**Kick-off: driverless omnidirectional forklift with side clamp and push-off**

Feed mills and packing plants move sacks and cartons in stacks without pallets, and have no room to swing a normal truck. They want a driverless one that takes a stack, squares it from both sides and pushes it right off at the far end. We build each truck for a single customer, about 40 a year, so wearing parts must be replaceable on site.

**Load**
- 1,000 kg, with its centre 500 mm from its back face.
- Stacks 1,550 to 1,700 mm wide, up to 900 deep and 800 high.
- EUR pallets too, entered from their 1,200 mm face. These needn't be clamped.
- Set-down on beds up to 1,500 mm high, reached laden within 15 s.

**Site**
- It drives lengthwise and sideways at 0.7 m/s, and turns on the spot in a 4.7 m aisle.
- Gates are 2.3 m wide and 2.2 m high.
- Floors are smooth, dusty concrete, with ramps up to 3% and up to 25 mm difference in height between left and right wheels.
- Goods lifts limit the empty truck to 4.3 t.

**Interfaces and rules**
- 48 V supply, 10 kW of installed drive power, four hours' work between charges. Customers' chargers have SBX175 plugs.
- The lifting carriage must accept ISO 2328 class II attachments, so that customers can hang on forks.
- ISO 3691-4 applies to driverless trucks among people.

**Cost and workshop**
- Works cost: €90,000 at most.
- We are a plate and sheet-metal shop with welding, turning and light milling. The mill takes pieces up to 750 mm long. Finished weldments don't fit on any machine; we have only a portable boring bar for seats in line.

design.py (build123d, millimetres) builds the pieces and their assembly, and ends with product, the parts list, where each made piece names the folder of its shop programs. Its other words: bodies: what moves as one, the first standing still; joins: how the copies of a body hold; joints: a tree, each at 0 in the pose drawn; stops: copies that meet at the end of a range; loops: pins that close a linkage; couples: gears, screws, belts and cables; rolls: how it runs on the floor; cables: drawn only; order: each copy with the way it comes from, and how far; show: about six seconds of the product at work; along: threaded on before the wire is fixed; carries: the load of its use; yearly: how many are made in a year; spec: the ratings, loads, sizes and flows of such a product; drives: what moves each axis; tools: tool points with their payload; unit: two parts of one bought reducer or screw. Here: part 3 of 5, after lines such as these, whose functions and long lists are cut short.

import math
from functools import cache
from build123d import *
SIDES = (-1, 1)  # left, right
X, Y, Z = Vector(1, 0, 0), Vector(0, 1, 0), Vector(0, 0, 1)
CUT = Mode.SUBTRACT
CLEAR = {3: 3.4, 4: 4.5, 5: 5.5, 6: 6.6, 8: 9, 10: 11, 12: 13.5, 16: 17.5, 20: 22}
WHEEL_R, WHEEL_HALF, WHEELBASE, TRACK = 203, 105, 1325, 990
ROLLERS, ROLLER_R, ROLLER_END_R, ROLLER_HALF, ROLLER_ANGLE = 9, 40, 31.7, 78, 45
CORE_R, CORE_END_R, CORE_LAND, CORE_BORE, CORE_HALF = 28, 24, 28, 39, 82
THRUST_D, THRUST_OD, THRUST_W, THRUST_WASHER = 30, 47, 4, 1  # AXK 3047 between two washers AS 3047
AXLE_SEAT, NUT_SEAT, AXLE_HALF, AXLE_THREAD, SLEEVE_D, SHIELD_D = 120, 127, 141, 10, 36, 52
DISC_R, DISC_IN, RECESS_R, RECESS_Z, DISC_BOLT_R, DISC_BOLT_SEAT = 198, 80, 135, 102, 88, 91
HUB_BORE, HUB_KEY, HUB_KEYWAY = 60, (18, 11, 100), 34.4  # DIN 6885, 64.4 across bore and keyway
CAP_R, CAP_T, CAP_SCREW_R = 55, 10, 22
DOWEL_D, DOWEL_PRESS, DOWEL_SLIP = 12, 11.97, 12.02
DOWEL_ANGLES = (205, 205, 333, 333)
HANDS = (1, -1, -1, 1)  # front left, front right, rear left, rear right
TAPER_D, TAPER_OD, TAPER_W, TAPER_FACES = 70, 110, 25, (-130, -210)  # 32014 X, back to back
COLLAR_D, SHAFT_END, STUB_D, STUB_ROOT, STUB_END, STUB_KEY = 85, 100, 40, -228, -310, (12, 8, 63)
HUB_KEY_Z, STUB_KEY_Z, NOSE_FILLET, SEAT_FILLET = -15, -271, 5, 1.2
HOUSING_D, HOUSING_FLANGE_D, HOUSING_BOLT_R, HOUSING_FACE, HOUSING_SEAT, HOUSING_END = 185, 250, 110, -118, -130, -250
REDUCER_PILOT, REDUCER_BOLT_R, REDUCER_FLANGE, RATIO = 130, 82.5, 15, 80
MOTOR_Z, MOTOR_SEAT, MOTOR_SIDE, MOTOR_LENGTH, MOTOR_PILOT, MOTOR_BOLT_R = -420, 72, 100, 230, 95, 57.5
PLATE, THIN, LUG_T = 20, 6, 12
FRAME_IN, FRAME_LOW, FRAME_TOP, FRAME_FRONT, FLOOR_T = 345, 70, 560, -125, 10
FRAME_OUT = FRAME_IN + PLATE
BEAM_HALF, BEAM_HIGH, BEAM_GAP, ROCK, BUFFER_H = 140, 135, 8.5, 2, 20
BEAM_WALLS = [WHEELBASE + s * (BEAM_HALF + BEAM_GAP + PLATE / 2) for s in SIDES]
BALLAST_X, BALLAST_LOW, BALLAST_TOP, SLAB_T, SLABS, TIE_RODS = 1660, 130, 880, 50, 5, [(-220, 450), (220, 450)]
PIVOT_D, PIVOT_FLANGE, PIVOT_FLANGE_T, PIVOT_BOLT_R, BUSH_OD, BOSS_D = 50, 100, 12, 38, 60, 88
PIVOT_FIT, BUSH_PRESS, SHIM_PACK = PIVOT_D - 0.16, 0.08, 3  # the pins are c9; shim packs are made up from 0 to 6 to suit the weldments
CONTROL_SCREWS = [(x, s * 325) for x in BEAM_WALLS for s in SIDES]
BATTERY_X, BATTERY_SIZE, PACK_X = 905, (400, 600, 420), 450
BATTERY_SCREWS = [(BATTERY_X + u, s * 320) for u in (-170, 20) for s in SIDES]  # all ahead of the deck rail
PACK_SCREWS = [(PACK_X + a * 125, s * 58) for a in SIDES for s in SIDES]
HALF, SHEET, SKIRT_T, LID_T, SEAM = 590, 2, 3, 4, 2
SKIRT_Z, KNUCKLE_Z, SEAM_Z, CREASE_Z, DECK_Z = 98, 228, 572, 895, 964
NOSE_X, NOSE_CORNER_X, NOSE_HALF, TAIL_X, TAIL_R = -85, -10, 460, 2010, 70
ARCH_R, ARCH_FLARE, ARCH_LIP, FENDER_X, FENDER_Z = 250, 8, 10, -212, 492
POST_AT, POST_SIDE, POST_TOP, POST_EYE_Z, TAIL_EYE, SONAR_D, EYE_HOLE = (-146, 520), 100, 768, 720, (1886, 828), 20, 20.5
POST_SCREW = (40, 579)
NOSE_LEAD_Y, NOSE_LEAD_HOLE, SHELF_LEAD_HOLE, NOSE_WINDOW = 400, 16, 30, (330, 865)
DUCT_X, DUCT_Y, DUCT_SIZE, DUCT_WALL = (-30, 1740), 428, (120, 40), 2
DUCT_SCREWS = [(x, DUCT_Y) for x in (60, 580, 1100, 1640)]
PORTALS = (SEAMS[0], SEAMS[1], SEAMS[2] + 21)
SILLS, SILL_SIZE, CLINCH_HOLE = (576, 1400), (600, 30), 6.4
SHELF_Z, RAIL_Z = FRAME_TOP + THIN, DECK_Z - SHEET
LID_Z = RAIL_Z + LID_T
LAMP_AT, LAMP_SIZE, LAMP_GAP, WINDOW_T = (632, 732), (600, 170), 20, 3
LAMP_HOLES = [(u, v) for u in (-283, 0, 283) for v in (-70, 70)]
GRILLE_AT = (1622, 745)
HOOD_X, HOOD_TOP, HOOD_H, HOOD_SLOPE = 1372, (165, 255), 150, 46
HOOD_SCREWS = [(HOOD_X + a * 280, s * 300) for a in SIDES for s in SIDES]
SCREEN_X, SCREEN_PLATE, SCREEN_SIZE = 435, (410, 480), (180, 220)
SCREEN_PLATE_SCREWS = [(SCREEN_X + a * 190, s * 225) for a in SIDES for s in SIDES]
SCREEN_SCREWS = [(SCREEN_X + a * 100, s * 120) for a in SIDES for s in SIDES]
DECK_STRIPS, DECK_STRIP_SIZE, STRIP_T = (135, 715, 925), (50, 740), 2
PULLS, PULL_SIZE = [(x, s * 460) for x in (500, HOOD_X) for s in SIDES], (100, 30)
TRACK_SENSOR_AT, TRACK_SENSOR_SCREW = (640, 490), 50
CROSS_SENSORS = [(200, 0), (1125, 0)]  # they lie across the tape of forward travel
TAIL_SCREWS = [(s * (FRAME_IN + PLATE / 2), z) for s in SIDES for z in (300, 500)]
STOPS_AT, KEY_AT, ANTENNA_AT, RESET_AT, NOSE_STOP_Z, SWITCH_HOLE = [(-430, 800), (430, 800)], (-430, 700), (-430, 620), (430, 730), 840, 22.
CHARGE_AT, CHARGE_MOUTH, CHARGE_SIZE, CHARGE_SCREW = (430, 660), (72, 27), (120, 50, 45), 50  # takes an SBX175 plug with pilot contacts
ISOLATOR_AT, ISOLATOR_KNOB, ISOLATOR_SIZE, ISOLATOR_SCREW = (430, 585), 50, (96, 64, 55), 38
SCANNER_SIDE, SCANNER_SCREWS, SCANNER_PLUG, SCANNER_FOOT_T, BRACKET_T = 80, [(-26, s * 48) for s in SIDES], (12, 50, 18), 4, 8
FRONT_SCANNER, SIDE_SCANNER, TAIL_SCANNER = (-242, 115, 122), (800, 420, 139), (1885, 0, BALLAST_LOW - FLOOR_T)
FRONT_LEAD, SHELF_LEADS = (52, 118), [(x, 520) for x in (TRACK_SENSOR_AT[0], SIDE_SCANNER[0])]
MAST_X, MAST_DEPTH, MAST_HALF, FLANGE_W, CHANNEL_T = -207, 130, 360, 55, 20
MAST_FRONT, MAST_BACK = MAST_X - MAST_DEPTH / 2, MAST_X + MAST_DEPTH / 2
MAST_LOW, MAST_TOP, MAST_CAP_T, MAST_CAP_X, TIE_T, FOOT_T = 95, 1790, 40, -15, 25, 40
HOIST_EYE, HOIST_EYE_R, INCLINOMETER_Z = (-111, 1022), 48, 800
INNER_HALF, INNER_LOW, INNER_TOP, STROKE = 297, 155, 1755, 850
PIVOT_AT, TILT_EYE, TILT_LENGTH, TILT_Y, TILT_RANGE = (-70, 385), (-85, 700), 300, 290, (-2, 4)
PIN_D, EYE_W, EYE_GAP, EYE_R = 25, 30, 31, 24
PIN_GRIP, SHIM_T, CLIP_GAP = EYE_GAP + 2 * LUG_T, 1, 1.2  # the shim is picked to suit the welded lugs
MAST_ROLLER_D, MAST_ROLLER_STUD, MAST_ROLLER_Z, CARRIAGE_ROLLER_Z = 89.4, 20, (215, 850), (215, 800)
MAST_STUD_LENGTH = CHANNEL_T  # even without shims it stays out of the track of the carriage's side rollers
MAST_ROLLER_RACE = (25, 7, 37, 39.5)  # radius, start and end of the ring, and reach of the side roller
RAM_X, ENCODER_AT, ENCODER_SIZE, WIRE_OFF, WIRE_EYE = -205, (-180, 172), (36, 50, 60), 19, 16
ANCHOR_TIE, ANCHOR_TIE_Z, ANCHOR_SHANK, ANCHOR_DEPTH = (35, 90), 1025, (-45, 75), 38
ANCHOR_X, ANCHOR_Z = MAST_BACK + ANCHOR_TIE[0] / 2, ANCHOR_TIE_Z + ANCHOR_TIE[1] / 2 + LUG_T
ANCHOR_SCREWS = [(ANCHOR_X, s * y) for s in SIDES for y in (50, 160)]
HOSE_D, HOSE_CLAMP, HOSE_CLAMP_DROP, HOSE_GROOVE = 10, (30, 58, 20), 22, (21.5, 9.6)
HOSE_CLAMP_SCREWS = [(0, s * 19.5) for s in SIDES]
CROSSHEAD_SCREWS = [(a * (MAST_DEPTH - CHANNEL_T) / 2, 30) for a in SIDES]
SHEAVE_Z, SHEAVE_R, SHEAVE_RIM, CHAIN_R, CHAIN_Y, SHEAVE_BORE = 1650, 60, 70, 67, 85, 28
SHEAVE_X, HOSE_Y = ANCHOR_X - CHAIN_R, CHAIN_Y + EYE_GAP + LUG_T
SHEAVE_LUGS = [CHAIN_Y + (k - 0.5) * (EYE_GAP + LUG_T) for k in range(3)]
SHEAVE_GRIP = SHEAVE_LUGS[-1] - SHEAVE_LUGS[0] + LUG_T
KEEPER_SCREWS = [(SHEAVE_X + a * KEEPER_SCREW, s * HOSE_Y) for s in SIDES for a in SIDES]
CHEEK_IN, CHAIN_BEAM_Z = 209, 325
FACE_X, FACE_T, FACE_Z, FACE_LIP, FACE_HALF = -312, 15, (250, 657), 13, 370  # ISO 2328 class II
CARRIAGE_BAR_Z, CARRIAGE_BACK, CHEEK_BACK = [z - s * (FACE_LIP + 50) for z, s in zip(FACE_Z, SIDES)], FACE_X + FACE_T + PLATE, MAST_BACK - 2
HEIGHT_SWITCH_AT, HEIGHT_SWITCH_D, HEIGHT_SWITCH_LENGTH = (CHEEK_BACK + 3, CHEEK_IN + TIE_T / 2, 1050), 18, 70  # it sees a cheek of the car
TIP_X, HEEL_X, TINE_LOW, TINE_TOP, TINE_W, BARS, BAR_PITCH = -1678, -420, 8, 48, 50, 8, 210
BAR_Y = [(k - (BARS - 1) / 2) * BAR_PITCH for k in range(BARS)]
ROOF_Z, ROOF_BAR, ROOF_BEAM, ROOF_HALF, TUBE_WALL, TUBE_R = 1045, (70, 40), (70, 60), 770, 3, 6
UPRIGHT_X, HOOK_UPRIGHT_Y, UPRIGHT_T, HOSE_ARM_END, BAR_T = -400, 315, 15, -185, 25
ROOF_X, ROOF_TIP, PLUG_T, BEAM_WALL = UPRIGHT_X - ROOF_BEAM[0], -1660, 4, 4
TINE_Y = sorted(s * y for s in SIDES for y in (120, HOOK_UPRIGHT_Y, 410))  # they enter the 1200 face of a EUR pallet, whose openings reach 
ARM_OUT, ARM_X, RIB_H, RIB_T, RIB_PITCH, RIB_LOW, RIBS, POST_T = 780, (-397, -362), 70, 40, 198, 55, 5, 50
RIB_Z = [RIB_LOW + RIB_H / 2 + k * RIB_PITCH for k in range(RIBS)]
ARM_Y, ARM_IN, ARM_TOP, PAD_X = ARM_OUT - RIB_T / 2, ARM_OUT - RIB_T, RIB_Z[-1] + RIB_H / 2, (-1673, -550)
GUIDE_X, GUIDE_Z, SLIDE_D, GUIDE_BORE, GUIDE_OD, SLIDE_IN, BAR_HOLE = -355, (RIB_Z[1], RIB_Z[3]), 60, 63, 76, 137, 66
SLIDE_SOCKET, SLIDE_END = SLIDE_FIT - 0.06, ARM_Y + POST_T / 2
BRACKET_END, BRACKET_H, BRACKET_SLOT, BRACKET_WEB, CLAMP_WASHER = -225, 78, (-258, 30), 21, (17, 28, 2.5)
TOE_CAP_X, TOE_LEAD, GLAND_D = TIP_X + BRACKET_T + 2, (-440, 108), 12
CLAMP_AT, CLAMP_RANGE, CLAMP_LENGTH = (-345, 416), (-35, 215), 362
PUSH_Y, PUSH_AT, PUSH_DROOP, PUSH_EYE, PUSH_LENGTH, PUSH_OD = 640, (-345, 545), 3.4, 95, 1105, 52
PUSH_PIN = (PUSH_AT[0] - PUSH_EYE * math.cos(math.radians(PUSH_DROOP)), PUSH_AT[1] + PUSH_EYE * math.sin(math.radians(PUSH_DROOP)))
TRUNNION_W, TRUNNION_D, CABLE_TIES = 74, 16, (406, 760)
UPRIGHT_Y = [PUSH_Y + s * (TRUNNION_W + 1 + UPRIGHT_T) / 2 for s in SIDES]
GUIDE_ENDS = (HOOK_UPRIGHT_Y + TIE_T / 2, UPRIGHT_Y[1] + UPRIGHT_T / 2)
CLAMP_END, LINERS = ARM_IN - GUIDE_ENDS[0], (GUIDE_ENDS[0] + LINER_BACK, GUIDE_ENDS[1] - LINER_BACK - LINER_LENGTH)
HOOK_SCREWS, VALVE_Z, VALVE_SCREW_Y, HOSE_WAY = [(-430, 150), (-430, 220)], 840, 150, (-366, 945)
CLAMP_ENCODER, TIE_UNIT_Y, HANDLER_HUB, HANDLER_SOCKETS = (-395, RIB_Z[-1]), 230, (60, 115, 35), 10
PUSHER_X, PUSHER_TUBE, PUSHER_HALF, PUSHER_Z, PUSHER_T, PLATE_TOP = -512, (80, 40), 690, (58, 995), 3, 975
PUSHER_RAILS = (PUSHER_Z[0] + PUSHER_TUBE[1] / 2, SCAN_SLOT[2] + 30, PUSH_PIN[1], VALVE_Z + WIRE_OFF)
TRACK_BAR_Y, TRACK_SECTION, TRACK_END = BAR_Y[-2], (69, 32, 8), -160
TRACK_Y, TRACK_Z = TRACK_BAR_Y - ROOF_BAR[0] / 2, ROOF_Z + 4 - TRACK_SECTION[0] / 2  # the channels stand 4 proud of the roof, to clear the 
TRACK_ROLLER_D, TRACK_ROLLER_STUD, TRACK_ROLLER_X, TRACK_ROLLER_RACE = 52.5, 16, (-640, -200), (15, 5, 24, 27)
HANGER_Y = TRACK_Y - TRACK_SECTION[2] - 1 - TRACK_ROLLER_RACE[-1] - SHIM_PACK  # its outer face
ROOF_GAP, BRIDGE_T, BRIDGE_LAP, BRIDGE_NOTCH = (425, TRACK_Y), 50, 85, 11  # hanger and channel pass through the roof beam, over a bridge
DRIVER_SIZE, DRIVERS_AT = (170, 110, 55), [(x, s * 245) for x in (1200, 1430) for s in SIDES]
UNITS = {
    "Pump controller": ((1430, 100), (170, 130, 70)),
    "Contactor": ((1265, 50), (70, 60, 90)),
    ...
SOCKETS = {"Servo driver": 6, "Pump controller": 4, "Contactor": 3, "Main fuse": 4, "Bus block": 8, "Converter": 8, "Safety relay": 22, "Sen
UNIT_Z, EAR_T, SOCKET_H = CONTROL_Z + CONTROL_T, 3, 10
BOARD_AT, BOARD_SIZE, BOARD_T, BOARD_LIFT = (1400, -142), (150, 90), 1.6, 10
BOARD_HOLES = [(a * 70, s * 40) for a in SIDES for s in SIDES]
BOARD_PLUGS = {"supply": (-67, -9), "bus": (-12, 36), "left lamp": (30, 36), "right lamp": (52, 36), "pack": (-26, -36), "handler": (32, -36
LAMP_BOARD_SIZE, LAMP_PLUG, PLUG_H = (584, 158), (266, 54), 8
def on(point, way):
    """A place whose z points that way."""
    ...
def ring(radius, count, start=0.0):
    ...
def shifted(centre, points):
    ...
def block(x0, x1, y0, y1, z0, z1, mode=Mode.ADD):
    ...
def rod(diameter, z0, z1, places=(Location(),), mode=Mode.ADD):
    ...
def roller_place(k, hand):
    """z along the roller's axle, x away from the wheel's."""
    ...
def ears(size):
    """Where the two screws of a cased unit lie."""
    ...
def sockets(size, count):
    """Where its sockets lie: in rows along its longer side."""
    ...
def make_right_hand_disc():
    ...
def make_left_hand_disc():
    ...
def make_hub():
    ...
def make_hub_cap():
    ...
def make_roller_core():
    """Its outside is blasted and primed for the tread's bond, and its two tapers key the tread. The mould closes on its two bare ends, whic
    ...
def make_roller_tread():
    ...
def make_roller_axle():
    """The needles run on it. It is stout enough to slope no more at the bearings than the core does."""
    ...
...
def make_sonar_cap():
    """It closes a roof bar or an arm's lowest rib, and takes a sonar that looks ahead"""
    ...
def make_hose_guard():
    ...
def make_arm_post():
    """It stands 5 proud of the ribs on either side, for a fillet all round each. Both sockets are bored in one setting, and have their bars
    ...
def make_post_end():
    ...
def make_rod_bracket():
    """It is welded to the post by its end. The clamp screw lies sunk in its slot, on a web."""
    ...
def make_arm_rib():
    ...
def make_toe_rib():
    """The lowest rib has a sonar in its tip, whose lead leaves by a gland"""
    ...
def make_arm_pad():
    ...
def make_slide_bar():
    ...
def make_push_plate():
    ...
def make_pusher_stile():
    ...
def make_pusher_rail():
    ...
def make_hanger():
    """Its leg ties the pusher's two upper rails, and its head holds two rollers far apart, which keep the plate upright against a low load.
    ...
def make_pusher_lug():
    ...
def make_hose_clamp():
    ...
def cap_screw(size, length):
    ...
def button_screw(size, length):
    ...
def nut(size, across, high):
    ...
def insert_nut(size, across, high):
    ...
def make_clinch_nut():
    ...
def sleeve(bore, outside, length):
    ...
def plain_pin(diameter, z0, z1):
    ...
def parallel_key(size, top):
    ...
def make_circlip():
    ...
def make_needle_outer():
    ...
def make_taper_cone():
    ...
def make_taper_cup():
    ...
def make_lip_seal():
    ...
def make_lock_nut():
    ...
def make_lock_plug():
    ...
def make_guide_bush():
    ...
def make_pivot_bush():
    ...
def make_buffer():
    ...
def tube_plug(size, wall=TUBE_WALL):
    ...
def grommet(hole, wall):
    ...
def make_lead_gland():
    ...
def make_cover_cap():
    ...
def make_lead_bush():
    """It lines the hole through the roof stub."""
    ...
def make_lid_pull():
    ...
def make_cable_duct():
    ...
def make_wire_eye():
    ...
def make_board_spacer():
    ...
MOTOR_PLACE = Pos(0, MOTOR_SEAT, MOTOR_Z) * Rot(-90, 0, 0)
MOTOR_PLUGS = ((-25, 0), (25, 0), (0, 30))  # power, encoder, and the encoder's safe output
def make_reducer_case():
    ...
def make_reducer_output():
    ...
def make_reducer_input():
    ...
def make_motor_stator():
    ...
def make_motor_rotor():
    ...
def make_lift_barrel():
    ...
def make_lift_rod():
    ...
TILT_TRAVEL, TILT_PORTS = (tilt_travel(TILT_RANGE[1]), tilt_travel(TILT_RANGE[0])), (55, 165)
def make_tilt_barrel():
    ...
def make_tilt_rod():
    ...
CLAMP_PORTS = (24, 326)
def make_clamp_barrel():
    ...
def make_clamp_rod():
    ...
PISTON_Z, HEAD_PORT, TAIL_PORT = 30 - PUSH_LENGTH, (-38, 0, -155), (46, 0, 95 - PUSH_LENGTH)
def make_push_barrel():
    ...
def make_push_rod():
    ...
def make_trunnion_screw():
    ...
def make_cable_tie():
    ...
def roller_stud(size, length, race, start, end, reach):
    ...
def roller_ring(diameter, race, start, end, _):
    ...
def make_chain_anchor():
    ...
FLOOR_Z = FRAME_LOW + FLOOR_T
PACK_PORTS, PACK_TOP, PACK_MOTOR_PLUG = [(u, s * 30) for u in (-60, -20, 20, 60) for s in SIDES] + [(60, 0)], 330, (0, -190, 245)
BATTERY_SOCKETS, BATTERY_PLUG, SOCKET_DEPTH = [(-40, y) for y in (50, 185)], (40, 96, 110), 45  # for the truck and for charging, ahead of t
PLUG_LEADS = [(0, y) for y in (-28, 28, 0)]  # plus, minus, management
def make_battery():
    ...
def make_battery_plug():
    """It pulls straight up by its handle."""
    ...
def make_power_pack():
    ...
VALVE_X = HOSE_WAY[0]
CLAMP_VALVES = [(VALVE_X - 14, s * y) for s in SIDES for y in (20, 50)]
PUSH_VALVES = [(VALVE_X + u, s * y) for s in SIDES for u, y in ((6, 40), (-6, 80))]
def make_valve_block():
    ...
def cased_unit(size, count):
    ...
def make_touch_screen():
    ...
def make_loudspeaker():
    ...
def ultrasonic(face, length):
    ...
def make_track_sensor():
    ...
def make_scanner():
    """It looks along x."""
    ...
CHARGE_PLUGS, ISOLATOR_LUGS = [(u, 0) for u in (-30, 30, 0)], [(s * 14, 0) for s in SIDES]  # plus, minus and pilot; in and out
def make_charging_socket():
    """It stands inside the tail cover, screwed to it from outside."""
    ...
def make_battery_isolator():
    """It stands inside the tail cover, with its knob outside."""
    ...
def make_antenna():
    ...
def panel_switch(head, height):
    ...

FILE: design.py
def make_inclinometer():
    with BuildPart() as part:
        block(-9, 61, -40, 0, -56, 56)
        rod(CLEAR[5], 0, 40, [on((0, 0, s * 48), -Y) for s in SIDES], CUT)
    return part.part


# Places


def facing(point, way, x_dir):
    return Plane(Vector(point), x_dir=Vector(x_dir), z_dir=Vector(way)).location


def across(y, x=0.0, z=0.0):
    """The left and the right place."""
    return [Pos(x, s * y, z) for s in SIDES]


def outward(x, y, z):
    """The left and the right place, z pointing out of the truck."""
    return [facing((x, s * y, z), s * Y, Z) for s in SIDES]


def screwed(z, points):
    return [Pos(x, y, z) for x, y in points]


AXLES = [Pos(x, s * TRACK / 2, WHEEL_R) * Rot(0, 0, 90 + 90 * s) * Rot(90, 0, 0) for x in (0, WHEELBASE) for s in SIDES]
HUBS = [axle * Rot(0, 0, angle) for axle, angle in zip(AXLES, DOWEL_ANGLES)]
WHEELS = [hub * Rot(0, 0, 90 * hand) for hub, hand in zip(HUBS, HANDS)]
ENDS = (Location(), Rot(180, 0, 0))
DISCS = [(wheel * end, hand) for wheel, hand in zip(WHEELS, HANDS) for end in ENDS]
ROLLER_PLACES = [wheel * roller_place(k, hand) for wheel, hand in zip(WHEELS, HANDS) for k in range(ROLLERS)]
ROLLER_ENDS = [place * end for place in ROLLER_PLACES for end in ENDS]
NEEDLES = [end * Pos(0, 0, CORE_HALF) for end in ROLLER_ENDS]
TAPERS = [axle * Pos(0, 0, z) * end for axle in AXLES for z, end in zip(TAPER_FACES, ENDS)]
MOTORS = [axle * MOTOR_PLACE for axle in AXLES]
PIVOTS = [on((WHEELBASE + s * (BEAM_HALF + BEAM_GAP + PLATE), 0, WHEEL_R), s * X) for s in SIDES] + outward(PIVOT_AT[0], FRAME_OUT, PIVOT_AT[1])
TILTS = [facing((TILT_EYE[0] + TILT_LENGTH, s * TILT_Y, TILT_EYE[1]), -X, Z) for s in SIDES]
PUSHES = [Pos(PUSH_AT[0], s * PUSH_Y, PUSH_AT[1]) * Rot(0, PUSH_DROOP - 90, 0) for s in SIDES]
CLAMPS = outward(CLAMP_AT[0], GUIDE_ENDS[0], CLAMP_AT[1])
GUIDES = [on((GUIDE_X, 0, z), s * Y) for s in SIDES for z in GUIDE_Z]
EYES = [(x, s * y, z) for x, y, z in ((TILT_EYE[0] + TILT_LENGTH, TILT_Y, TILT_EYE[1]), (TILT_EYE[0], TILT_Y, TILT_EYE[1]), (PUSH_PIN[0], PUSH_Y, PUSH_PIN[1])) for s in SIDES]
LUGS = [Pos(x, y + e * (EYE_GAP + LUG_T) / 2, z) for x, y, z in EYES for e in SIDES]
PINS = [on((x, y - math.copysign(PIN_GRIP / 2, y), z), (0, -y, 0)) for x, y, z in EYES]
SHEAVE_PINS = outward(SHEAVE_X, SHEAVE_LUGS[-1] + LUG_T / 2, SHEAVE_Z)
PIN_ENDS = [pin * Pos(0, 0, -grip) for pins, grip in ((PINS, PIN_GRIP), (SHEAVE_PINS, SHEAVE_GRIP)) for pin in pins]
SHEAVES = [on((SHEAVE_X, s * y, SHEAVE_Z), Y) for s in SIDES for y in (CHAIN_Y, HOSE_Y)]
MAST_ROLLERS = [on((MAST_X, s * (y + SHIM_PACK), z), s * Y) for y, levels in ((INNER_HALF, MAST_ROLLER_Z), (CHEEK_IN + TIE_T, CARRIAGE_ROLLER_Z)) for s in SIDES for z in levels]
ANCHORS = across(CHAIN_Y, ANCHOR_X, ANCHOR_Z) + across(CHAIN_Y, SHEAVE_X - CHAIN_R, CHAIN_BEAM_Z)
TRACK_ROLLERS = [on((x, s * (HANGER_Y + SHIM_PACK), TRACK_Z), s * Y) for s in SIDES for x in TRACK_ROLLER_X]
HUB_PLACE, PUSH_ENCODER = (facing((FACE_X - PLATE, s * TIE_UNIT_Y, VALVE_Z), -X, -Y) for s in SIDES)
STROKE_ENCODERS = [facing((CLAMP_ENCODER[0], s * GUIDE_ENDS[0], CLAMP_ENCODER[1]), s * Y, -s * Z) for s in SIDES] + [PUSH_ENCODER]
WIRE_EYES = [*[on((CLAMP_ENCODER[0] - WIRE_OFF, s * ARM_IN, CLAMP_ENCODER[1]), -s * Y) for s in SIDES], on((PUSHER_X + PUSHER_TUBE[0] / 2, TIE_UNIT_Y, PUSHER_RAILS[-1]), X), LIFT_WIRE]
HOSE_CLAMPS = [facing((x + HOSE_CLAMP[2], s * HOSE_Y, z), -X, Z) for x, z in ((MAST_BACK + ANCHOR_TIE[0], ANCHOR_TIE_Z - HOSE_CLAMP_DROP), (CARRIAGE_BACK, CARRIAGE_BAR_Z[1])) for s in SIDES]
HEIGHT_SWITCH, ROOF_PLACE = on(HEIGHT_SWITCH_AT, X), Pos(UPRIGHT_X - ROOF_BEAM[0] / 2, 0, ROOF_Z - ROOF_BEAM[1] / 2)
HOSE_CLAMP_SEATS = [clamp * on((u, v, 0), -Z) for clamp in HOSE_CLAMPS for u, v in HOSE_CLAMP_SCREWS]

BAR_ENDS = {y: facing((ROOF_TIP + PLUG_T, y, ROOF_Z - ROOF_BAR[1] / 2), -X, Y) for y in BAR_Y}
PLUGGED = [k for k, y in enumerate(BAR_Y) if abs(y) != TRACK_BAR_Y]
SONAR_CAPS = [BAR_ENDS[s * TRACK_BAR_Y] for s in SIDES] + [facing((TOE_CAP_X, s * ARM_Y, RIB_Z[0]), -X, Z) for s in SIDES]
GLANDS = outward(TOE_LEAD[0], GUIDE_ENDS[0], TOE_LEAD[1]) + [on((TOE_LEAD[0], s * ARM_IN, RIB_Z[0]), -s * Y) for s in SIDES]
ROD_SEATS = outward(CLAMP_AT[0], ARM_IN + BRACKET_WEB, CLAMP_AT[1])
SCANNERS = [facing(FRONT_SCANNER, Z, -X), *[facing((SIDE_SCANNER[0], s * SIDE_SCANNER[1], SIDE_SCANNER[2]), -Z, s * Y) for s in SIDES], facing(TAIL_SCANNER, -Z, X)]
TRACK_SENSORS = across(TRACK_SENSOR_AT[1], TRACK_SENSOR_AT[0], FRAME_LOW) + [Pos(x, y, FRAME_LOW) * Rot(0, 0, 90) for x, y in CROSS_SENSORS]
FRONT_SONARS, TAIL_SONARS, SONAR_TAIL = outward(POST_AT[0], POST_AT[1] + POST_SIDE / 2, POST_EYE_Z), outward(TAIL_EYE[0], HALF, TAIL_EYE[1]), 15
LAMPS = [facing((LAMP_AT[0], s * (HALF - SHEET), LAMP_AT[1]), s * Y, X) for s in SIDES]
LAMP_BOARDS = [lamp * Pos(0, 0, -WINDOW_T - LAMP_GAP - BOARD_T) for lamp in LAMPS]
CHARGE_PLACE, ISOLATOR_PLACE = (facing((TAIL_X - SHEET, *place), -X, Y) for place in (CHARGE_AT, ISOLATOR_AT))
BATTERY_PLUGS = screwed(FLOOR_Z + BATTERY_SIZE[2], shifted((BATTERY_X, 0), BATTERY_SOCKETS))
SWITCHES = [on((TAIL_X, y, z), X) for y, z in (*STOPS_AT, KEY_AT, ANTENNA_AT, RESET_AT)] + NOSE_STOPS
RAM = Pos(RAM_X, 0, MAST_LOW)
unit = lambda name: Pos(*UNITS[name][0], UNIT_Z) * cased_unit(UNITS[name][1], SOCKETS[name])
copies = lambda piece, places: [place * piece for place in places]

if __name__ == "__main__":
    assembly = Compound(children=[
        make_floor(),  # Floor
        *copies(make_side_plate(), across(FRAME_IN + PLATE / 2)),  # Side plate
        make_front_plate(),  # Front plate
        make_front_bulkhead(),  # Front bulkhead
        *copies(make_beam_wall(), [Pos(x, 0, 0) for x in BEAM_WALLS]),  # Beam wall
        make_ballast_wall(),  # Ballast wall
        make_ballast_floor(),  # Ballast floor
        *copies(make_tilt_anchor(), LUGS[:4]),  # Tilt anchor
        *copies(make_shelf(), [Pos(0, 0, SHELF_Z - THIN / 2) * end for end in ENDS[::-1]]),  # Shelf
        *copies(make_portal(), [Pos(x, 0, 0) for x in PORTALS]),  # Portal
        *copies(make_screw_strip(), [Pos(x, s * (HALF - SHEET - THIN / 2), 0) for s in SIDES for x in PORTALS]),  # Screw strip
        *copies(make_sill(), [Pos(x, s * (HALF - SKIRT_T - THIN / 2), SHELF_Z) for s in SIDES for x in SILLS]),  # Sill
        *copies(make_deck_rail(), [Pos(x, 0, 0) for x in PORTALS]),  # Deck rail
        make_left_front_arch(),  # Left front arch
        make_right_front_arch(),  # Right front arch
        *copies(make_rear_arch(), [Pos(WHEELBASE, 0, 0) * Rot(0, 0, turn) for turn in (0, 180)]),  # Rear arch
        make_left_skirt(),  # Left skirt
        make_right_skirt(),  # Right skirt
        *copies(make_fender(), across((HALF - SKIRT_T + FRAME_OUT) / 2)),  # Fender
        *copies(make_nose_filler(), [Pos(0, 0, (SEAM_Z - SEAM / 2 + FENDER_Z) / 2) * end for end in ENDS]),  # Nose filler
        *copies(make_sensor_post(), across(POST_AT[1], POST_AT[0])),  # Sensor post
        *copies(make_post_cap(), across(POST_AT[1], POST_AT[0], POST_TOP - SKIRT_T)),  # Post cap
        *copies(button_screw(4, 6), outward(POST_AT[0] + POST_SCREW[0], POST_AT[1] + POST_SIDE / 2, POST_SCREW[1])),  # Post screw
        *copies(make_sensor_bracket(), [place * Pos(0, 0, THIN / 2) * end for place, end in zip(TRACK_SENSORS, ENDS[::-1])]),  # Sensor bracket
        SCANNERS[0] * make_front_scanner_bracket(),  # Front scanner bracket
        *copies(make_side_scanner_bracket(), SCANNERS[1:3]),  # Side scanner bracket
        *copies(make_ballast_slab(), [Pos(BALLAST_X + k * SLAB_T, 0, 0) for k in range(SLABS)]),  # Ballast slab
        *copies(plain_pin(20, -300, 0), [on((BALLAST_X - PLATE + 300, y, z), X) for y, z in TIE_RODS]),  # Tie rod
        *copies(sleeve(21, 37, 3), [on((BALLAST_X + SLABS * SLAB_T, y, z), X) for y, z in TIE_RODS]),  # Ballast washer
        *copies(insert_nut(20, 30, 18), [on((BALLAST_X + SLABS * SLAB_T + 3, y, z), X) for y, z in TIE_RODS]),  # Ballast nut
        *copies(make_beam_end(), across(FRAME_IN + PLATE / 2, WHEELBASE)),  # Beam end
        *copies(make_beam_web(), [Pos(WHEELBASE + s * (BEAM_HALF - PLATE / 2), 0, WHEEL_R) for s in SIDES]),  # Beam web
        *copies(make_pivot_boss(), [place * Pos(0, 0, -PLATE - BEAM_GAP) for place in PIVOTS[:2]]),  # Pivot boss
        *copies(make_buffer(), across(FRAME_IN + PLATE / 2, WHEELBASE, WHEEL_R + BEAM_HIGH)),  # Buffer
        *copies(make_pivot_pin(), PIVOTS),  # Pivot pin
        *copies(make_pivot_bush(), [place * Pos(0, 0, -PLATE - BEAM_GAP) for place in PIVOTS]),  # Pivot bush
        *copies(sleeve(PIVOT_D + 0.1, 70, SHIM_PACK), [place * Pos(0, 0, -PLATE - SHIM_PACK - 0.25) for place in PIVOTS]),  # Pivot shim
        *copies(cap_screw(8, 30), [place * Pos(u, v, PIVOT_FLANGE_T) for place in PIVOTS for u, v in ring(PIVOT_BOLT_R, 4, 45)]),  # Pivot screw
        *copies(make_bearing_housing(), AXLES),  # Bearing housing
        *copies(cap_screw(12, 30), [axle * Pos(u, v, HOUSING_FACE) for axle in AXLES for u, v in ring(HOUSING_BOLT_R, 8, 22.5)]),  # Housing screw
        *copies(make_taper_cup(), TAPERS),  # Taper cup
        *copies(make_taper_cone(), TAPERS),  # Taper cone
        *copies(make_lip_seal(), [axle * Pos(0, 0, HOUSING_FACE - 1) for axle in AXLES]),  # Lip seal
        *copies(make_drive_shaft(), HUBS),  # Drive shaft
        *copies(make_lock_nut(), [hub * Pos(0, 0, TAPER_FACES[1]) for hub in HUBS]),  # Lock nut
        *copies(make_lock_plug(), [axle * LOCK_WAY * Pos(0, 0, HOUSING_D / 2 - 1) for axle in AXLES]),  # Lock plug
        *copies(parallel_key(HUB_KEY, HUB_BORE / 2 + 4), [hub * Pos(0, 0, HUB_KEY_Z) for hub in HUBS]),  # Hub key
        *copies(parallel_key(STUB_KEY, STUB_D / 2 + 3), [hub * Pos(0, 0, STUB_KEY_Z) for hub in HUBS]),  # Reducer key
        *copies(make_reducer_case(), AXLES),  # Reducer case
        *copies(make_reducer_output(), HUBS),  # Reducer output
        *copies(make_reducer_input(), MOTORS),  # Reducer input
        *copies(cap_screw(10, 35), [axle * on((u, v, HOUSING_END - REDUCER_FLANGE), -Z) for axle in AXLES for u, v in ring(REDUCER_BOLT_R, 4, 45)]),  # Reducer screw
        *copies(make_motor_stator(), MOTORS),  # Motor stator
        *copies(make_motor_rotor(), MOTORS),  # Motor rotor
        *copies(cap_screw(8, 25), [motor * Pos(u, v, 12) for motor in MOTORS for u, v in ring(MOTOR_BOLT_R, 4, 45)]),  # Motor screw
        *copies(make_hub(), HUBS),  # Hub
        *copies(make_right_hand_disc(), [place for place, hand in DISCS if hand > 0]),  # Right hand disc
        *copies(make_left_hand_disc(), [place for place, hand in DISCS if hand < 0]),  # Left hand disc
        *copies(plain_pin(DOWEL_D, 0, 40), [place * Pos(0, -hand * DISC_BOLT_R, RECESS_Z - 40) for place, hand in DISCS]),  # Disc dowel
        *copies(cap_screw(10, 30), [place * Pos(u, v, DISC_BOLT_SEAT) for place, hand in DISCS for u, v in ring(DISC_BOLT_R, ROLLERS, -90 * hand)[1:]]),  # Disc screw
        *copies(make_hub_cap(), [hub * Pos(0, 0, RECESS_Z) for hub in HUBS]),  # Hub cap
        *copies(cap_screw(8, 25), [hub * Pos(0, s * CAP_SCREW_R, RECESS_Z + CAP_T - 6) for hub in HUBS for s in SIDES]),  # Cap screw
        *copies(make_roller_core(), ROLLER_PLACES),  # Roller core
        *copies(make_roller_tread(), ROLLER_PLACES),  # Roller tread
        *copies(make_roller_axle(), ROLLER_PLACES),  # Roller axle
        *copies(make_roller_sleeve(), ROLLER_ENDS),  # Roller sleeve
        *copies(make_needle_outer(), NEEDLES),  # Needle outer
        *copies(sleeve(THRUST_D + 0.1, THRUST_OD, THRUST_W - THRUST_WASHER), NEEDLES),  # Thrust cage
        *copies(sleeve(THRUST_D + 0.1, THRUST_OD, THRUST_WASHER), [place * Pos(0, 0, THRUST_W - THRUST_WASHER) for place in NEEDLES]),  # Thrust washer
        *copies(insert_nut(AXLE_THREAD, 16, 8.4), [end * Pos(0, 0, NUT_SEAT) for end in ROLLER_ENDS]),  # Roller nut
        *copies(make_outer_channel(), [Pos(MAST_X, s * MAST_HALF, 0) * Rot(0, 0, 90 + 90 * s) for s in SIDES]),  # Outer channel
        make_mast_foot(),  # Mast foot
        make_mast_cap(),  # Mast cap
        Pos(0, 0, TILT_EYE[1]) * make_tilt_tie(),  # Tilt tie
        Pos(0, 0, ANCHOR_TIE_Z) * make_anchor_tie(),  # Anchor tie
        *copies(make_hoist_eye(), across(MAST_HALF + PLATE / 2)),  # Hoist eye
        *copies(make_pivot_lug(), across(FRAME_IN - BEAM_GAP - PLATE / 2, *PIVOT_AT)),  # Pivot lug
        *copies(make_tilt_lug(), LUGS[4:8]),  # Tilt lug
        make_anchor_plate(),  # Anchor plate
        *copies(cap_screw(10, 30), screwed(ANCHOR_Z, ANCHOR_SCREWS)),  # Anchor screw
        *copies(make_hose_clamp(), HOSE_CLAMPS),  # Hose clamp
        *copies(sleeve(6.4, 18, 1.6), HOSE_CLAMP_SEATS),  # Hose clamp washer
        *copies(cap_screw(6, 30), [seat * Pos(0, 0, 1.6) for seat in HOSE_CLAMP_SEATS]),  # Hose clamp screw
        *copies(make_tilt_barrel(), TILTS),  # Tilt barrel
        *copies(make_tilt_rod(), TILTS),  # Tilt rod
        *copies(make_cylinder_pin(), PINS),  # Cylinder pin
        *copies(sleeve(PIN_D + 0.1, 35, SHIM_T), [end * Pos(0, 0, -SHIM_T) for end in PIN_ENDS]),  # Shim
        *copies(make_circlip(), [end * Pos(0, 0, -CLIP_GAP - 1.25) for end in PIN_ENDS]),  # Circlip
        RAM * make_lift_barrel(),  # Lift barrel
        RAM * make_lift_rod(),  # Lift rod
        on((RAM_X, 0, MAST_LOW - FOOT_T), -Z) * cap_screw(16, 60),  # Foot screw
        Pos(RAM_X, 0, INNER_TOP + TIE_T) * cap_screw(16, 45),  # Ram screw
        *copies(make_inner_channel(), [Pos(MAST_X, s * INNER_HALF, 0) * Rot(0, 0, 90 + 90 * s) for s in SIDES]),  # Inner channel
        make_inner_foot(),  # Inner foot
        make_crosshead(),  # Crosshead
        *copies(cap_screw(10, 40), [Pos(MAST_X + u, s * (INNER_HALF - v), INNER_TOP + TIE_T) for s in SIDES for u, v in CROSSHEAD_SCREWS]),  # Crosshead screw
        *copies(make_sheave_lug(), [Pos(SHEAVE_X, s * y, SHEAVE_Z) * Rot(0, -90, 0) for s in SIDES for y in SHEAVE_LUGS]),  # Sheave lug
        *copies(make_hose_keeper(), across(HOSE_Y, SHEAVE_X, SHEAVE_Z)),  # Hose keeper
        *copies(cap_screw(8, 40), screwed(INNER_TOP + TIE_T, KEEPER_SCREWS)),  # Keeper screw
        *copies(make_sheave(), SHEAVES),  # Sheave
        *copies(sleeve(PIN_D + 0.02, SHEAVE_BORE + BUSH_PRESS, EYE_W), [place * Pos(0, 0, -EYE_W / 2) for place in SHEAVES]),  # Sheave bush
        *copies(make_sheave_pin(), SHEAVE_PINS),  # Sheave pin
        *copies(sleeve(MAST_ROLLER_STUD + 0.2, 56, SHIM_PACK), [place * Pos(0, 0, -SHIM_PACK) for place in MAST_ROLLERS]),  # Mast shim
        *copies(roller_stud(MAST_ROLLER_STUD, MAST_STUD_LENGTH, *MAST_ROLLER_RACE), MAST_ROLLERS),  # Mast roller stud
        *copies(roller_ring(MAST_ROLLER_D, *MAST_ROLLER_RACE), MAST_ROLLERS),  # Mast roller
        *copies(make_chain_anchor(), ANCHORS),  # Chain anchor
        *copies(nut(16, 24, 14.8), ANCHORS + [place * on((0, 0, -TIE_T), -Z) for place in ANCHORS[2:]]),  # Anchor nut
        make_carriage_face(),  # Carriage face
        *copies(make_carriage_bar(), [Pos(FACE_X + FACE_T, 0, z) for z in CARRIAGE_BAR_Z]),  # Carriage bar
        *copies(make_carriage_cheek(), across(CHEEK_IN + TIE_T / 2)),  # Carriage cheek
        make_chain_beam(),  # Chain beam
        make_heel_bar(),  # Heel bar
        *copies(make_tine(), [Pos(0, y, 0) for y in TINE_Y]),  # Tine
        *copies(make_outer_tine(), across(BAR_Y[-1])),  # Outer tine
        *copies(make_hook_upright(), across(HOOK_UPRIGHT_Y)),  # Hook upright
        *copies(make_outer_upright(), [Pos(0, s * y, 0) for s in SIDES for y in UPRIGHT_Y]),  # Outer upright
        *copies(make_guide_tube(), GUIDES),  # Guide tube
        *copies(make_guide_bush(), [guide * Pos(0, 0, z) for guide in GUIDES for z in LINERS]),  # Guide bush
        make_frame_tie(),  # Frame tie
        ROOF_PLACE * make_roof_beam(),  # Roof beam
        *copies(make_roof_stub(), [ROOF_PLACE * Rot(0, 0, turn) for turn in (180, 0)]),  # Roof stub
        *copies(make_roof_bridge(), [ROOF_PLACE * place for place in across(sum(ROOF_GAP) / 2)]),  # Roof bridge
        *copies(tube_plug(ROOF_BEAM, BEAM_WALL), [ROOF_PLACE * facing((0, s * ROOF_GAP[0], 0), s * Y, X) for s in SIDES]),  # Beam plug
        *copies(make_roof_bar(), [Pos(0, y, ROOF_Z - ROOF_BAR[1] / 2) for y in BAR_Y]),  # Roof bar
        *copies(tube_plug(ROOF_BAR), [BAR_ENDS[BAR_Y[k]] for k in PLUGGED]),  # Bar plug
        *copies(make_sonar_cap(), SONAR_CAPS),  # Sonar cap
        *copies(ultrasonic(25, BRACKET_T + SONAR_TAIL), [cap * Pos(0, 0, BRACKET_T) for cap in SONAR_CAPS]),  # Tip sonar
        *copies(make_lead_bush(), [on((UPRIGHT_X, s * TRACK_BAR_Y, ROOF_Z - ROOF_BAR[1] / 2), X) for s in SIDES]),  # Lead bush
        *copies(make_lead_gland(), GLANDS),  # Lead gland
        *copies(make_track_bar(), [facing((TRACK_END, s * TRACK_Y, TRACK_Z), -X, -s * Z) for s in SIDES]),  # Track bar
        *copies(make_hose_guard(), across(UPRIGHT_Y[1], 0, ROOF_Z)),  # Hose guard
        *copies(make_lower_hook(), across(GUIDE_ENDS[0] + PLATE / 2)),  # Lower hook
        *copies(cap_screw(16, 45), [on((x, s * (GUIDE_ENDS[0] + PLATE), z), s * Y) for s in SIDES for x, z in HOOK_SCREWS]),  # Hook screw
        *copies(make_arm_post(), across(ARM_Y)),  # Arm post
        *copies(make_post_end(), [place * end for place in across(ARM_Y, 0, RIB_Z[2]) for end in ENDS[::-1]]),  # Post end
        *copies(make_rod_bracket(), [place * end for place, end in zip(across(ARM_IN, 0, CLAMP_AT[1]), ENDS[::-1])]),  # Rod bracket
        *copies(make_arm_rib(), [Pos(0, s * ARM_Y, z) * end for s, end in zip(SIDES, ENDS) for z in RIB_Z[1:]]),  # Arm rib
        *copies(make_toe_rib(), [place * end for place, end in zip(across(ARM_Y, 0, RIB_Z[0]), ENDS)]),  # Toe rib
        *copies(tube_plug((RIB_H, RIB_T), BEAM_WALL), [facing((TIP_X + PLUG_T, s * ARM_Y, z), -X, Z) for s in SIDES for z in RIB_Z[1:]]),  # Rib plug
        *copies(make_arm_pad(), across(ARM_IN - PUSHER_T / 2)),  # Arm pad
        *copies(make_slide_bar(), GUIDES),  # Slide bar
        *copies(make_cover_cap(), [guide * Pos(0, 0, SLIDE_END) for guide in GUIDES]),  # Cover cap
        *copies(make_clamp_barrel(), CLAMPS),  # Clamp barrel
        *copies(make_clamp_rod(), CLAMPS),  # Clamp rod
        *copies(sleeve(*CLAMP_WASHER), ROD_SEATS),  # Clamp washer
        *copies(cap_screw(16, 45), [clamp * on((0, 0, -TIE_T), -Z) for clamp in CLAMPS] + [seat * Pos(0, 0, CLAMP_WASHER[2]) for seat in ROD_SEATS]),  # Clamp screw
        make_push_plate(),  # Push plate
        *copies(make_pusher_stile(), across(PUSHER_HALF - PUSHER_TUBE[1] / 2, PUSHER_X)),  # Pusher stile
        *copies(tube_plug(PUSHER_TUBE), across(PUSHER_HALF - PUSHER_TUBE[1] / 2, PUSHER_X, PUSHER_Z[1] - PLUG_T)),  # Stile plug
        *copies(make_pusher_rail(), [Pos(PUSHER_X, 0, z) for z in PUSHER_RAILS]),  # Pusher rail
        *copies(make_pusher_lug(), LUGS[8:]),  # Pusher lug
        *copies(make_hanger(), across(HANGER_Y - UPRIGHT_T / 2)),  # Hanger
        *copies(sleeve(TRACK_ROLLER_STUD + 0.2, 36, SHIM_PACK), [place * Pos(0, 0, -SHIM_PACK) for place in TRACK_ROLLERS]),  # Track shim
        *copies(roller_stud(TRACK_ROLLER_STUD, UPRIGHT_T + SHIM_PACK, *TRACK_ROLLER_RACE), TRACK_ROLLERS),  # Track roller stud
        *copies(roller_ring(TRACK_ROLLER_D, *TRACK_ROLLER_RACE), TRACK_ROLLERS),  # Track roller
        *copies(make_push_barrel(), PUSHES),  # Push barrel
        *copies(make_push_rod(), PUSHES),  # Push rod
        *copies(make_trunnion_screw(), [push * on((0, s * TRUNNION_W / 2, 0), s * Y) for push in PUSHES for s in SIDES]),  # Trunnion screw
        *copies(make_cable_tie(), [push * Pos(0, 0, -z) for push in PUSHES for z in CABLE_TIES]),  # Cable tie
        make_valve_block(),  # Valve block
        *copies(cap_screw(8, 25), [on((FACE_X - PLATE - 8, s * VALVE_SCREW_Y, VALVE_Z), -X) for s in SIDES]),  # Valve screw
        HUB_PLACE * cased_unit(HANDLER_HUB, HANDLER_SOCKETS),  # Handler hub
        *copies(cap_screw(5, 12), [HUB_PLACE * Pos(u, v, EAR_T) for u, v in ears(HANDLER_HUB)]),  # Hub screw
        *copies(cased_unit(ENCODER_SIZE, 1), STROKE_ENCODERS),  # Stroke encoder
        *copies(make_wire_eye(), WIRE_EYES),  # Wire eye
        Pos(MAST_X, -MAST_HALF, INCLINOMETER_Z) * make_inclinometer(),  # Inclinometer
        *copies(cap_screw(5, 50), [on((MAST_X, -MAST_HALF - 40, INCLINOMETER_Z + s * 48), -Y) for s in SIDES]),  # Inclinometer screw
        Pos(*ENCODER_AT, ANCHOR_Z) * cased_unit(ENCODER_SIZE, 1),  # Height encoder
        *copies(cap_screw(5, 12), [place * Pos(u, v, EAR_T) for place in (*STROKE_ENCODERS, Pos(*ENCODER_AT, ANCHOR_Z)) for u, v in ears(ENCODER_SIZE)]),  # Encoder screw
        HEIGHT_SWITCH * plain_pin(HEIGHT_SWITCH_D, 0, HEIGHT_SWITCH_LENGTH),  # Height switch
        on((MAST_BACK + ANCHOR_TIE[0], *HEIGHT_SWITCH_AT[1:]), X) * nut(HEIGHT_SWITCH_D, 24, 4),  # Switch nut
        Pos(BATTERY_X, 0, FLOOR_Z) * make_battery(),  # Battery
        *copies(make_battery_plug(), BATTERY_PLUGS),  # Battery plug

        Pos(PACK_X, 0, FLOOR_Z) * make_power_pack(),  # Power pack
        *copies(cap_screw(10, 16), screwed(FLOOR_Z + THIN, BATTERY_SCREWS + PACK_SCREWS)),  # Floor screw
        make_control_plate(),  # Control plate
        *copies(cap_screw(6, 16), screwed(UNIT_Z, CONTROL_SCREWS)),  # Control screw
        *copies(cased_unit(DRIVER_SIZE, SOCKETS["Servo driver"]), screwed(UNIT_Z, DRIVERS_AT)),  # Servo driver
        unit("Pump controller"),  # Pump controller
        unit("Contactor"),  # Contactor
        unit("Main fuse"),  # Main fuse
        unit("Bus block"),  # Bus block
        unit("Converter"),  # Converter
        unit("Safety relay"),  # Safety relay
        unit("Sensor hub"),  # Sensor hub
        unit("Computer"),  # Computer
        *copies(cap_screw(5, 8), screwed(UNIT_Z + EAR_T, UNIT_SCREWS)),  # Unit screw
        *copies(make_board_spacer(), screwed(UNIT_Z, shifted(BOARD_AT, BOARD_HOLES))),  # Board spacer
        Pos(*BOARD_AT, UNIT_Z + BOARD_LIFT) * make_valve_board(),  # Valve board
        *copies(cap_screw(3, 6), screwed(UNIT_Z + BOARD_LIFT + BOARD_T, shifted(BOARD_AT, BOARD_HOLES))),  # Board screw
        *copies(make_track_sensor(), TRACK_SENSORS),  # Track sensor
        *copies(cap_screw(5, 30), [place * on((s * TRACK_SENSOR_SCREW, 0, -25), -Z) for place in TRACK_SENSORS for s in SIDES]),  # Track screw
        *copies(make_scanner(), SCANNERS),  # Scanner
        *copies(cap_screw(5, 12), [place * Pos(u, v, SCANNER_FOOT_T) for place in SCANNERS for u, v in SCANNER_SCREWS]),  # Scanner screw
        *copies(make_cable_duct(), across(DUCT_Y, 0, SHELF_Z)),  # Cable duct
        *copies(button_screw(5, 8), [Pos(x, s * y, SHELF_Z + DUCT_WALL) for s in SIDES for x, y in DUCT_SCREWS]),  # Duct screw
        *copies(ultrasonic(40, POST_SIDE + SONAR_TAIL), FRONT_SONARS),  # Front sonar
        *copies(ultrasonic(25, SHEET + SONAR_TAIL), TAIL_SONARS),  # Tail sonar
        *copies(nut(SONAR_D, 30, 10), [place * on((0, 0, -wall), -Z) for places, wall in ((FRONT_SONARS, POST_SIDE), (TAIL_SONARS, SHEET)) for place in places]),  # Sonar nut
        *copies(grommet(NOSE_LEAD_HOLE, SHEET), [on((NOSE_X, s * NOSE_LEAD_Y, POST_EYE_Z), -X) for s in SIDES]),  # Nose grommet
        *copies(grommet(SHELF_LEAD_HOLE, THIN), [Pos(x, s * y, SHELF_Z) for s in SIDES for x, y in SHELF_LEADS]),  # Shelf grommet
        make_nose_band(),  # Nose band
        make_nose_shoulder(),  # Nose shoulder
        make_nose_top(),  # Nose top
        make_left_lamp_panel(),  # Left lamp panel
        make_right_lamp_panel(),  # Right lamp panel
        make_left_rear_panel(),  # Left rear panel
        make_right_rear_panel(),  # Right rear panel
        *copies(button_screw(6, 8), [on((x, s * HALF, z), s * Y) for s in SIDES for x, z in PANEL_SCREWS]),  # Panel screw
        *copies(make_lamp_window(), [lamp * Pos(0, 0, -WINDOW_T) for lamp in LAMPS]),  # Lamp window
        *copies(button_screw(4, 12), [lamp * Pos(u, v, SHEET) for lamp in LAMPS for u, v in LAMP_HOLES]),  # Window screw
        *copies(nut(4, 7, LAMP_GAP), [board * Pos(u, v, BOARD_T) for board in LAMP_BOARDS for u, v in LAMP_HOLES]),  # Lamp spacer
        *copies(make_lamp_board(), LAMP_BOARDS),  # Lamp board
        *copies(cap_screw(4, 8), [board * on((u, v, 0), -Z) for board in LAMP_BOARDS for u, v in LAMP_HOLES]),  # Lamp screw
        *copies(make_loudspeaker(), [on((GRILLE_AT[0], s * (HALF - SHEET), GRILLE_AT[1]), -s * Y) for s in SIDES]),  # Loudspeaker
        make_tail_band(),  # Tail band
        make_tail_shoulder(),  # Tail shoulder
        make_tail_skirt(),  # Tail skirt
        make_tail_top(),  # Tail top
        *copies(button_screw(8, 16), [on((TAIL_X, y, z), X) for y, z in TAIL_SCREWS]),  # Tail screw
        CHARGE_PLACE * make_charging_socket(),  # Charging socket
        ISOLATOR_PLACE * make_battery_isolator(),  # Battery isolator
        *copies(button_screw(5, 12), [on((TAIL_X, y, z), X) for y, z in SOCKET_SCREWS]),  # Socket screw
        *copies(panel_switch(40, 34), [*SWITCHES[:2], *NOSE_STOPS]),  # Stop button
        SWITCHES[2] * panel_switch(28, 22),  # Key switch
        SWITCHES[3] * make_antenna(),  # Antenna
        SWITCHES[4] * panel_switch(26, 18),  # Reset button
        *copies(nut(22, 27, 6), [place * Pos(0, 0, -SHEET - 6) for place in SWITCHES]),  # Panel nut
        make_front_lid(),  # Front lid
        make_rear_lid(),  # Rear lid
        *copies(make_lid_pull(), [Pos(x, y, LID_Z) * Rot(0, 0, 180 * (y < 0)) for x, y in PULLS]),  # Lid pull
        *copies(make_clinch_nut(), [on((x, y, RAIL_Z), -Z) for x, y in SCREEN_PLATE_SCREWS]),  # Clinch nut
        *copies(button_screw(6, 10), screwed(LID_Z, FRONT_LID_SCREWS + REAR_LID_SCREWS) + screwed(DECK_Z, TAIL_TOP_SCREWS)),  # Deck screw
        *copies(make_deck_strip(), [Pos(x, 0, LID_Z) for x in DECK_STRIPS]),  # Deck strip
        make_screen_plate(),  # Screen plate
        *copies(button_screw(5, 12), screwed(LID_Z + LID_T, SCREEN_PLATE_SCREWS)),  # Screen plate screw
        Pos(SCREEN_X, 0, LID_Z) * make_touch_screen(),  # Touch screen
        *copies(button_screw(4, 12), screwed(LID_Z + LID_T, SCREEN_SCREWS)),  # Screen screw
        Pos(HOOD_X, 0, LID_Z) * make_hood(),  # Hood
        Pos(HOOD_X, 0, LID_Z) * make_hood_foot(),  # Hood foot
        *copies(button_screw(6, 10), [on((x, y, RAIL_Z), -Z) for x, y in HOOD_SCREWS]),  # Hood screw
    ])




def cable(diameter, finish, *way, radius=None):
    """A run through corner points, each rounded; a name says which body carries the points after it."""
    points, body = [], "chassis"
    for item in way:
        if isinstance(item, str):
            body = item
        else:
            points.append((body, Vector(item)))
    legs = [b - a for (_, a), (_, b) in zip(points, points[1:])]
    room = [leg.length / (1 if k in (0, len(legs) - 1) else 2) for k, leg in enumerate(legs)]
    through = [(*points[0], legs[0])]
    for k, (body, corner) in enumerate(points[1:-1]):
        reach = min((radius or 4 * diameter) * math.tan(math.radians(legs[k].get_angle(legs[k + 1])) / 2), room[k], room[k + 1])
        through += [(body, corner - legs[k].normalized() * reach, legs[k]), (body, corner + legs[k + 1].normalized() * reach, legs[k + 1])]
    through.append((*points[-1], legs[-1]))
    through = [b for a, b in zip([None, *through], through) if a is None or (a[1] - b[1]).length > 0.5]
    return {"d": diameter, "finish": finish, "through": [[body, [round(v, 2) for v in at], [round(v, 4) for v in to.normalized()]] for body, at, to in through]}


def socket(name, k):
    """The k-th socket of a cased unit; a number names a servo driver."""
    at, size = (DRIVERS_AT[name], DRIVER_SIZE) if isinstance(name, int) else UNITS[name]
    return (*shifted(at, sockets(size, SOCKETS.get(name, SOCKETS["Servo driver"])))[k], UNIT_Z + size[2] + SOCKET_H)


def over(a, b, z):
    """Up from a, across at that height, and down to b."""
    return [a, (*a[:2], z), (*b[:2], z), b]


def lane(start, y, diameter, x, z=815, layer=0):
    """From a socket down into the duct on a shelf, and along it to x."""
    low = SHELF_Z + DUCT_WALL + 3 + diameter / 2 + 22 * layer
    return [*over(start, (start[0], y, low), z), (x, y, low)]


def from_computer(k, z):
    start = socket("Computer", k)
    return [start, (*start[:2], z)]


def to_handler_hub(k, z):
    x, y, low = at(HUB_PLACE, *sockets(HANDLER_HUB, HANDLER_SOCKETS)[k], HANDLER_HUB[2] + SOCKET_H)
    out = x - 60 + 7 * abs(k // 2 - 2)
    return [(out, y, z), (out, y, low), (x, y, low)]


def draw_wire(k, place, fixed, moving):
    return cable(1, "stainless steel", fixed, at(place, 0, WIRE_OFF, ENCODER_SIZE[2]), moving, at(WIRE_EYES[k], 0, 0, WIRE_EYE))


def up_the_mast(y, z):
    """From that height close behind the channels, clear of the nose at full tilt, and then behind the anchor tie."""
    close, back = MAST_BACK + 8, MAST_BACK + ANCHOR_TIE[0] + HOSE_GROOVE[1] / 2
    return ["mast", (close, y, z), (close, y, 900), (back, y, 965), (back, y, 1110)]


def over_sheave(y):
    """From the chassis, up through a clamp behind the mast, over a sheave, down through a clamp on the carriage, and forward through its window.
    Each line is drawn taut before the second clamp is closed."""
    front, top, held = SHEAVE_X - CHAIN_R, SHEAVE_Z + CHAIN_R, CARRIAGE_BACK + HOSE_GROOVE[1] / 2
    return [*up_the_mast(y, 775), (ANCHOR_X, y, 1210), "inner mast", (ANCHOR_X, y, top), (front, y, top), "carriage", (held, y, 680), (held, y, 450), (held - 2 * CHAIN_R, y, 450)]


def to_valve_block(y):
    """On from there, ahead of the slide bars."""
    way, port = over_sheave(y), (VALVE_X - 20, y - math.copysign(12, y))
    return [*way, (way[-1][0], y, 720), (*port, 778), (*port, VALVE_Z - 40)]


def at(place, *point):
    return tuple((place * Pos(*point)).position)


plug = lambda name: (*shifted(BOARD_AT, [BOARD_PLUGS[name]])[0], UNIT_Z + BOARD_LIFT + BOARD_T + PLUG_H)
pack_port = lambda k: (*shifted((PACK_X, 0), PACK_PORTS)[k], FLOOR_Z + PACK_TOP)
battery_lead = lambda k, n: at(BATTERY_PLUGS[k], *PLUG_LEADS[n], BATTERY_PLUG[2] + SOCKET_H)
charge_plug = lambda n: at(CHARGE_PLACE, *CHARGE_PLUGS[n], CHARGE_SIZE[2] + SOCKET_H)
isolator_lug = lambda n: at(ISOLATOR_PLACE, *ISOLATOR_LUGS[n], ISOLATOR_SIZE[2] + SOCKET_H)
motor_plug = lambda k, n: at(MOTORS[k], *MOTOR_PLUGS[n], MOTOR_LENGTH + 15)
scanner_plug = lambda k, out=0: at(SCANNERS[k], SCANNER_PLUG[0], SCANNER_PLUG[1] + out, SCANNER_PLUG[2])
track_plug = lambda k, up=0: at(TRACK_SENSORS[k], 0, 0, 14 + up)
encoder_plug = lambda k, out=0: at(STROKE_ENCODERS[k], 0, 0, ENCODER_SIZE[2] + SOCKET_H + out)
SIDE = dict(enumerate(("left", "right")))
RED, BLUE, POWER, SIGNAL, HOSE = "red rubber", "blue rubber", "orange rubber", "grey rubber", "black rubber"


def side_cables(k, s):
    """What each side has."""
    runs = []
    for n, (diameter, finish) in enumerate(((16, POWER), (7, SIGNAL))):
        end, y = motor_plug(k, n), s * (380 + 13 * n)
        runs.append(cable(diameter, finish, *lane(socket(k, 1 + n), y, diameter, end[0]), *over((end[0], y, 0), end, 648)[1:]))
        start, end = socket(2 + k, 1 + n), motor_plug(2 + k, n)
        runs.append(cable(diameter, finish, *over(start, (start[0], y, 630), 790), (*end[:2], 630), "rear beam", end))
    end, y = motor_plug(k, 2), s * 372.5
    runs.append(cable(5, SIGNAL, *lane(socket("Safety relay", 14 + k), y, 5, end[0], 900, layer=1), *over((end[0], y, 0), end, 632)[1:]))
    end = motor_plug(2 + k, 2)
    runs.append(cable(5, SIGNAL, *over(socket("Safety relay", 16 + k), (end[0], s * 356, 612), 910), (*end[:2], 612), "rear beam", end))
    end = at(LAMP_BOARDS[k], *LAMP_PLUG, -PLUG_H)
    runs.append(cable(5, SIGNAL, *lane(plug(f"{SIDE[k]} lamp"), s * 480, 5, end[0], 850), (end[0], s * 480, end[2]), end))
    x, y = SHELF_LEADS[0]
    runs.append(cable(5, SIGNAL, *lane(socket("Sensor hub", k), s * 474, 5, x, 840), *over((x, s * 474, 0), (x, s * y, 400), 625)[1:], track_plug(k, 200), track_plug(k)))
    x, y = SHELF_LEADS[1]
    runs.append(cable(6, SIGNAL, *lane(socket("Safety relay", 8 + k), s * 401, 6, x, 845), *over((x, s * 401, 0), (x, s * y, 400), 625)[1:],
                      (*scanner_plug(1 + k, 35)[:2], 250), scanner_plug(1 + k, 35), scanner_plug(1 + k)))
    x, y = POST_AT[0], s * (POST_AT[1] - POST_SIDE / 2 - SONAR_TAIL)
    runs.append(cable(5, SIGNAL, *lane(socket("Sensor hub", 2 + k), s * 468, 5, 50, 830), (50, s * 468, POST_EYE_Z), (-20, s * NOSE_LEAD_Y, POST_EYE_Z), (x, s * NOSE_LEAD_Y, POST_EYE_Z), (x, y, POST_EYE_Z)))
    start, (x, z) = socket("Sensor hub", 4 + k), TAIL_EYE
    runs.append(cable(5, SIGNAL, *over(start, (start[0], s * 470, z), z)[:3], (x, s * 470, z), (x, s * (HALF - SHEET - SONAR_TAIL), z)))
    start, (y, z) = socket("Safety relay", k), STOPS_AT[k]
    runs.append(cable(6, SIGNAL, *over(start, (start[0], y, z), 860), (TAIL_X - 45, y, z)))
    for n, port in enumerate(TILT_PORTS):
        way = over(pack_port(2 + 2 * n + k), at(TILTS[k], 50, 0, port), 815 + 15 * n)
        runs.append(cable(10, HOSE, *way[:2], f"{SIDE[k]} tilt barrel", *way[2:]))
    for n, port in enumerate(CLAMP_PORTS):
        (x, y), end, front = CLAMP_VALVES[2 * k + n], at(CLAMPS[k], 38, 0, port), HEEL_X - 18 - 12 * n
        runs.append(cable(8, HOSE, "carriage", (x, y, VALVE_Z - 46), (x, y, 750), (front, y, 750), (front, y, 490), (front, end[1], 490), (*end[:2], 490), end))
    (x, z), (_, y, high) = HOSE_WAY, at(SONAR_CAPS[k])
    runs.append(cable(5, SIGNAL, "carriage", at(SONAR_CAPS[k], 0, 0, -SONAR_TAIL), (x, y, high), (x, y, z + 11), (x, s * 270, z + 11), *to_handler_hub(5 - k, z + 11)))
    out = encoder_plug(k, 35)
    runs.append(cable(5, SIGNAL, "carriage", encoder_plug(k), out, (x, out[1], z - 11), (x, s * 270, z - 11), *to_handler_hub(7 - k, z - 11)))
    (x, z), y = TOE_LEAD, s * (HOOK_UPRIGHT_Y - 35)
    runs.append(cable(5, SIGNAL, f"{SIDE[k]} arm", at(SONAR_CAPS[2 + k], 0, 0, -SONAR_TAIL), at(GLANDS[2 + k], 0, 0, -28), at(GLANDS[2 + k], 0, 0, 30),
                      "carriage", at(GLANDS[k], 0, 0, 30), (x, y, z), (x + 10, y, 220), (x + 10, y, 700), *to_handler_hub(3 - k, 700)))
    runs.append(draw_wire(k, STROKE_ENCODERS[k], "carriage", f"{SIDE[k]} arm"))
    barrel, top, z = f"{SIDE[k]} push barrel", PUSH_OD / 2 + 4.5, HOSE_WAY[1]
    x, y = PUSH_VALVES[2 * k]
    runs.append(cable(8, HOSE, "carriage", (x, y, VALVE_Z + 46), (x, y, z), (x, s * PUSH_Y, z), (x, s * PUSH_Y, 1010), (-290, s * PUSH_Y, 1010), (-268, s * PUSH_Y, 800), barrel,
                      *[at(PUSHES[k], *p) for p in ((top, 0, -80), (top, 0, -880), (TAIL_PORT[0], 0, -970), TAIL_PORT)]))
    x, y = PUSH_VALVES[2 * k + 1]
    runs.append(cable(8, "stainless steel", "carriage", (x, y, VALVE_Z + 46), (x, y, z), (x, s * 655, z), (x, s * 655, 1025), (-305, s * 670, 1025), (-258, s * 673, 820), barrel,
                      *[at(PUSHES[k], *p) for p in ((-80, s * 33, -98), (-80, 0, HEAD_PORT[2] - 4), HEAD_PORT)]))
    rear, front = (at(ANCHORS[n + k], 0, 0, ANCHOR_SHANK[1] + 36) for n in (0, 2))
    way = over(rear, front, SHEAVE_Z + CHAIN_R)
    runs.append(cable(14, "blackened steel", "mast", way[0], "inner mast", *way[1:3], "carriage", way[3], radius=CHAIN_R))
    return runs
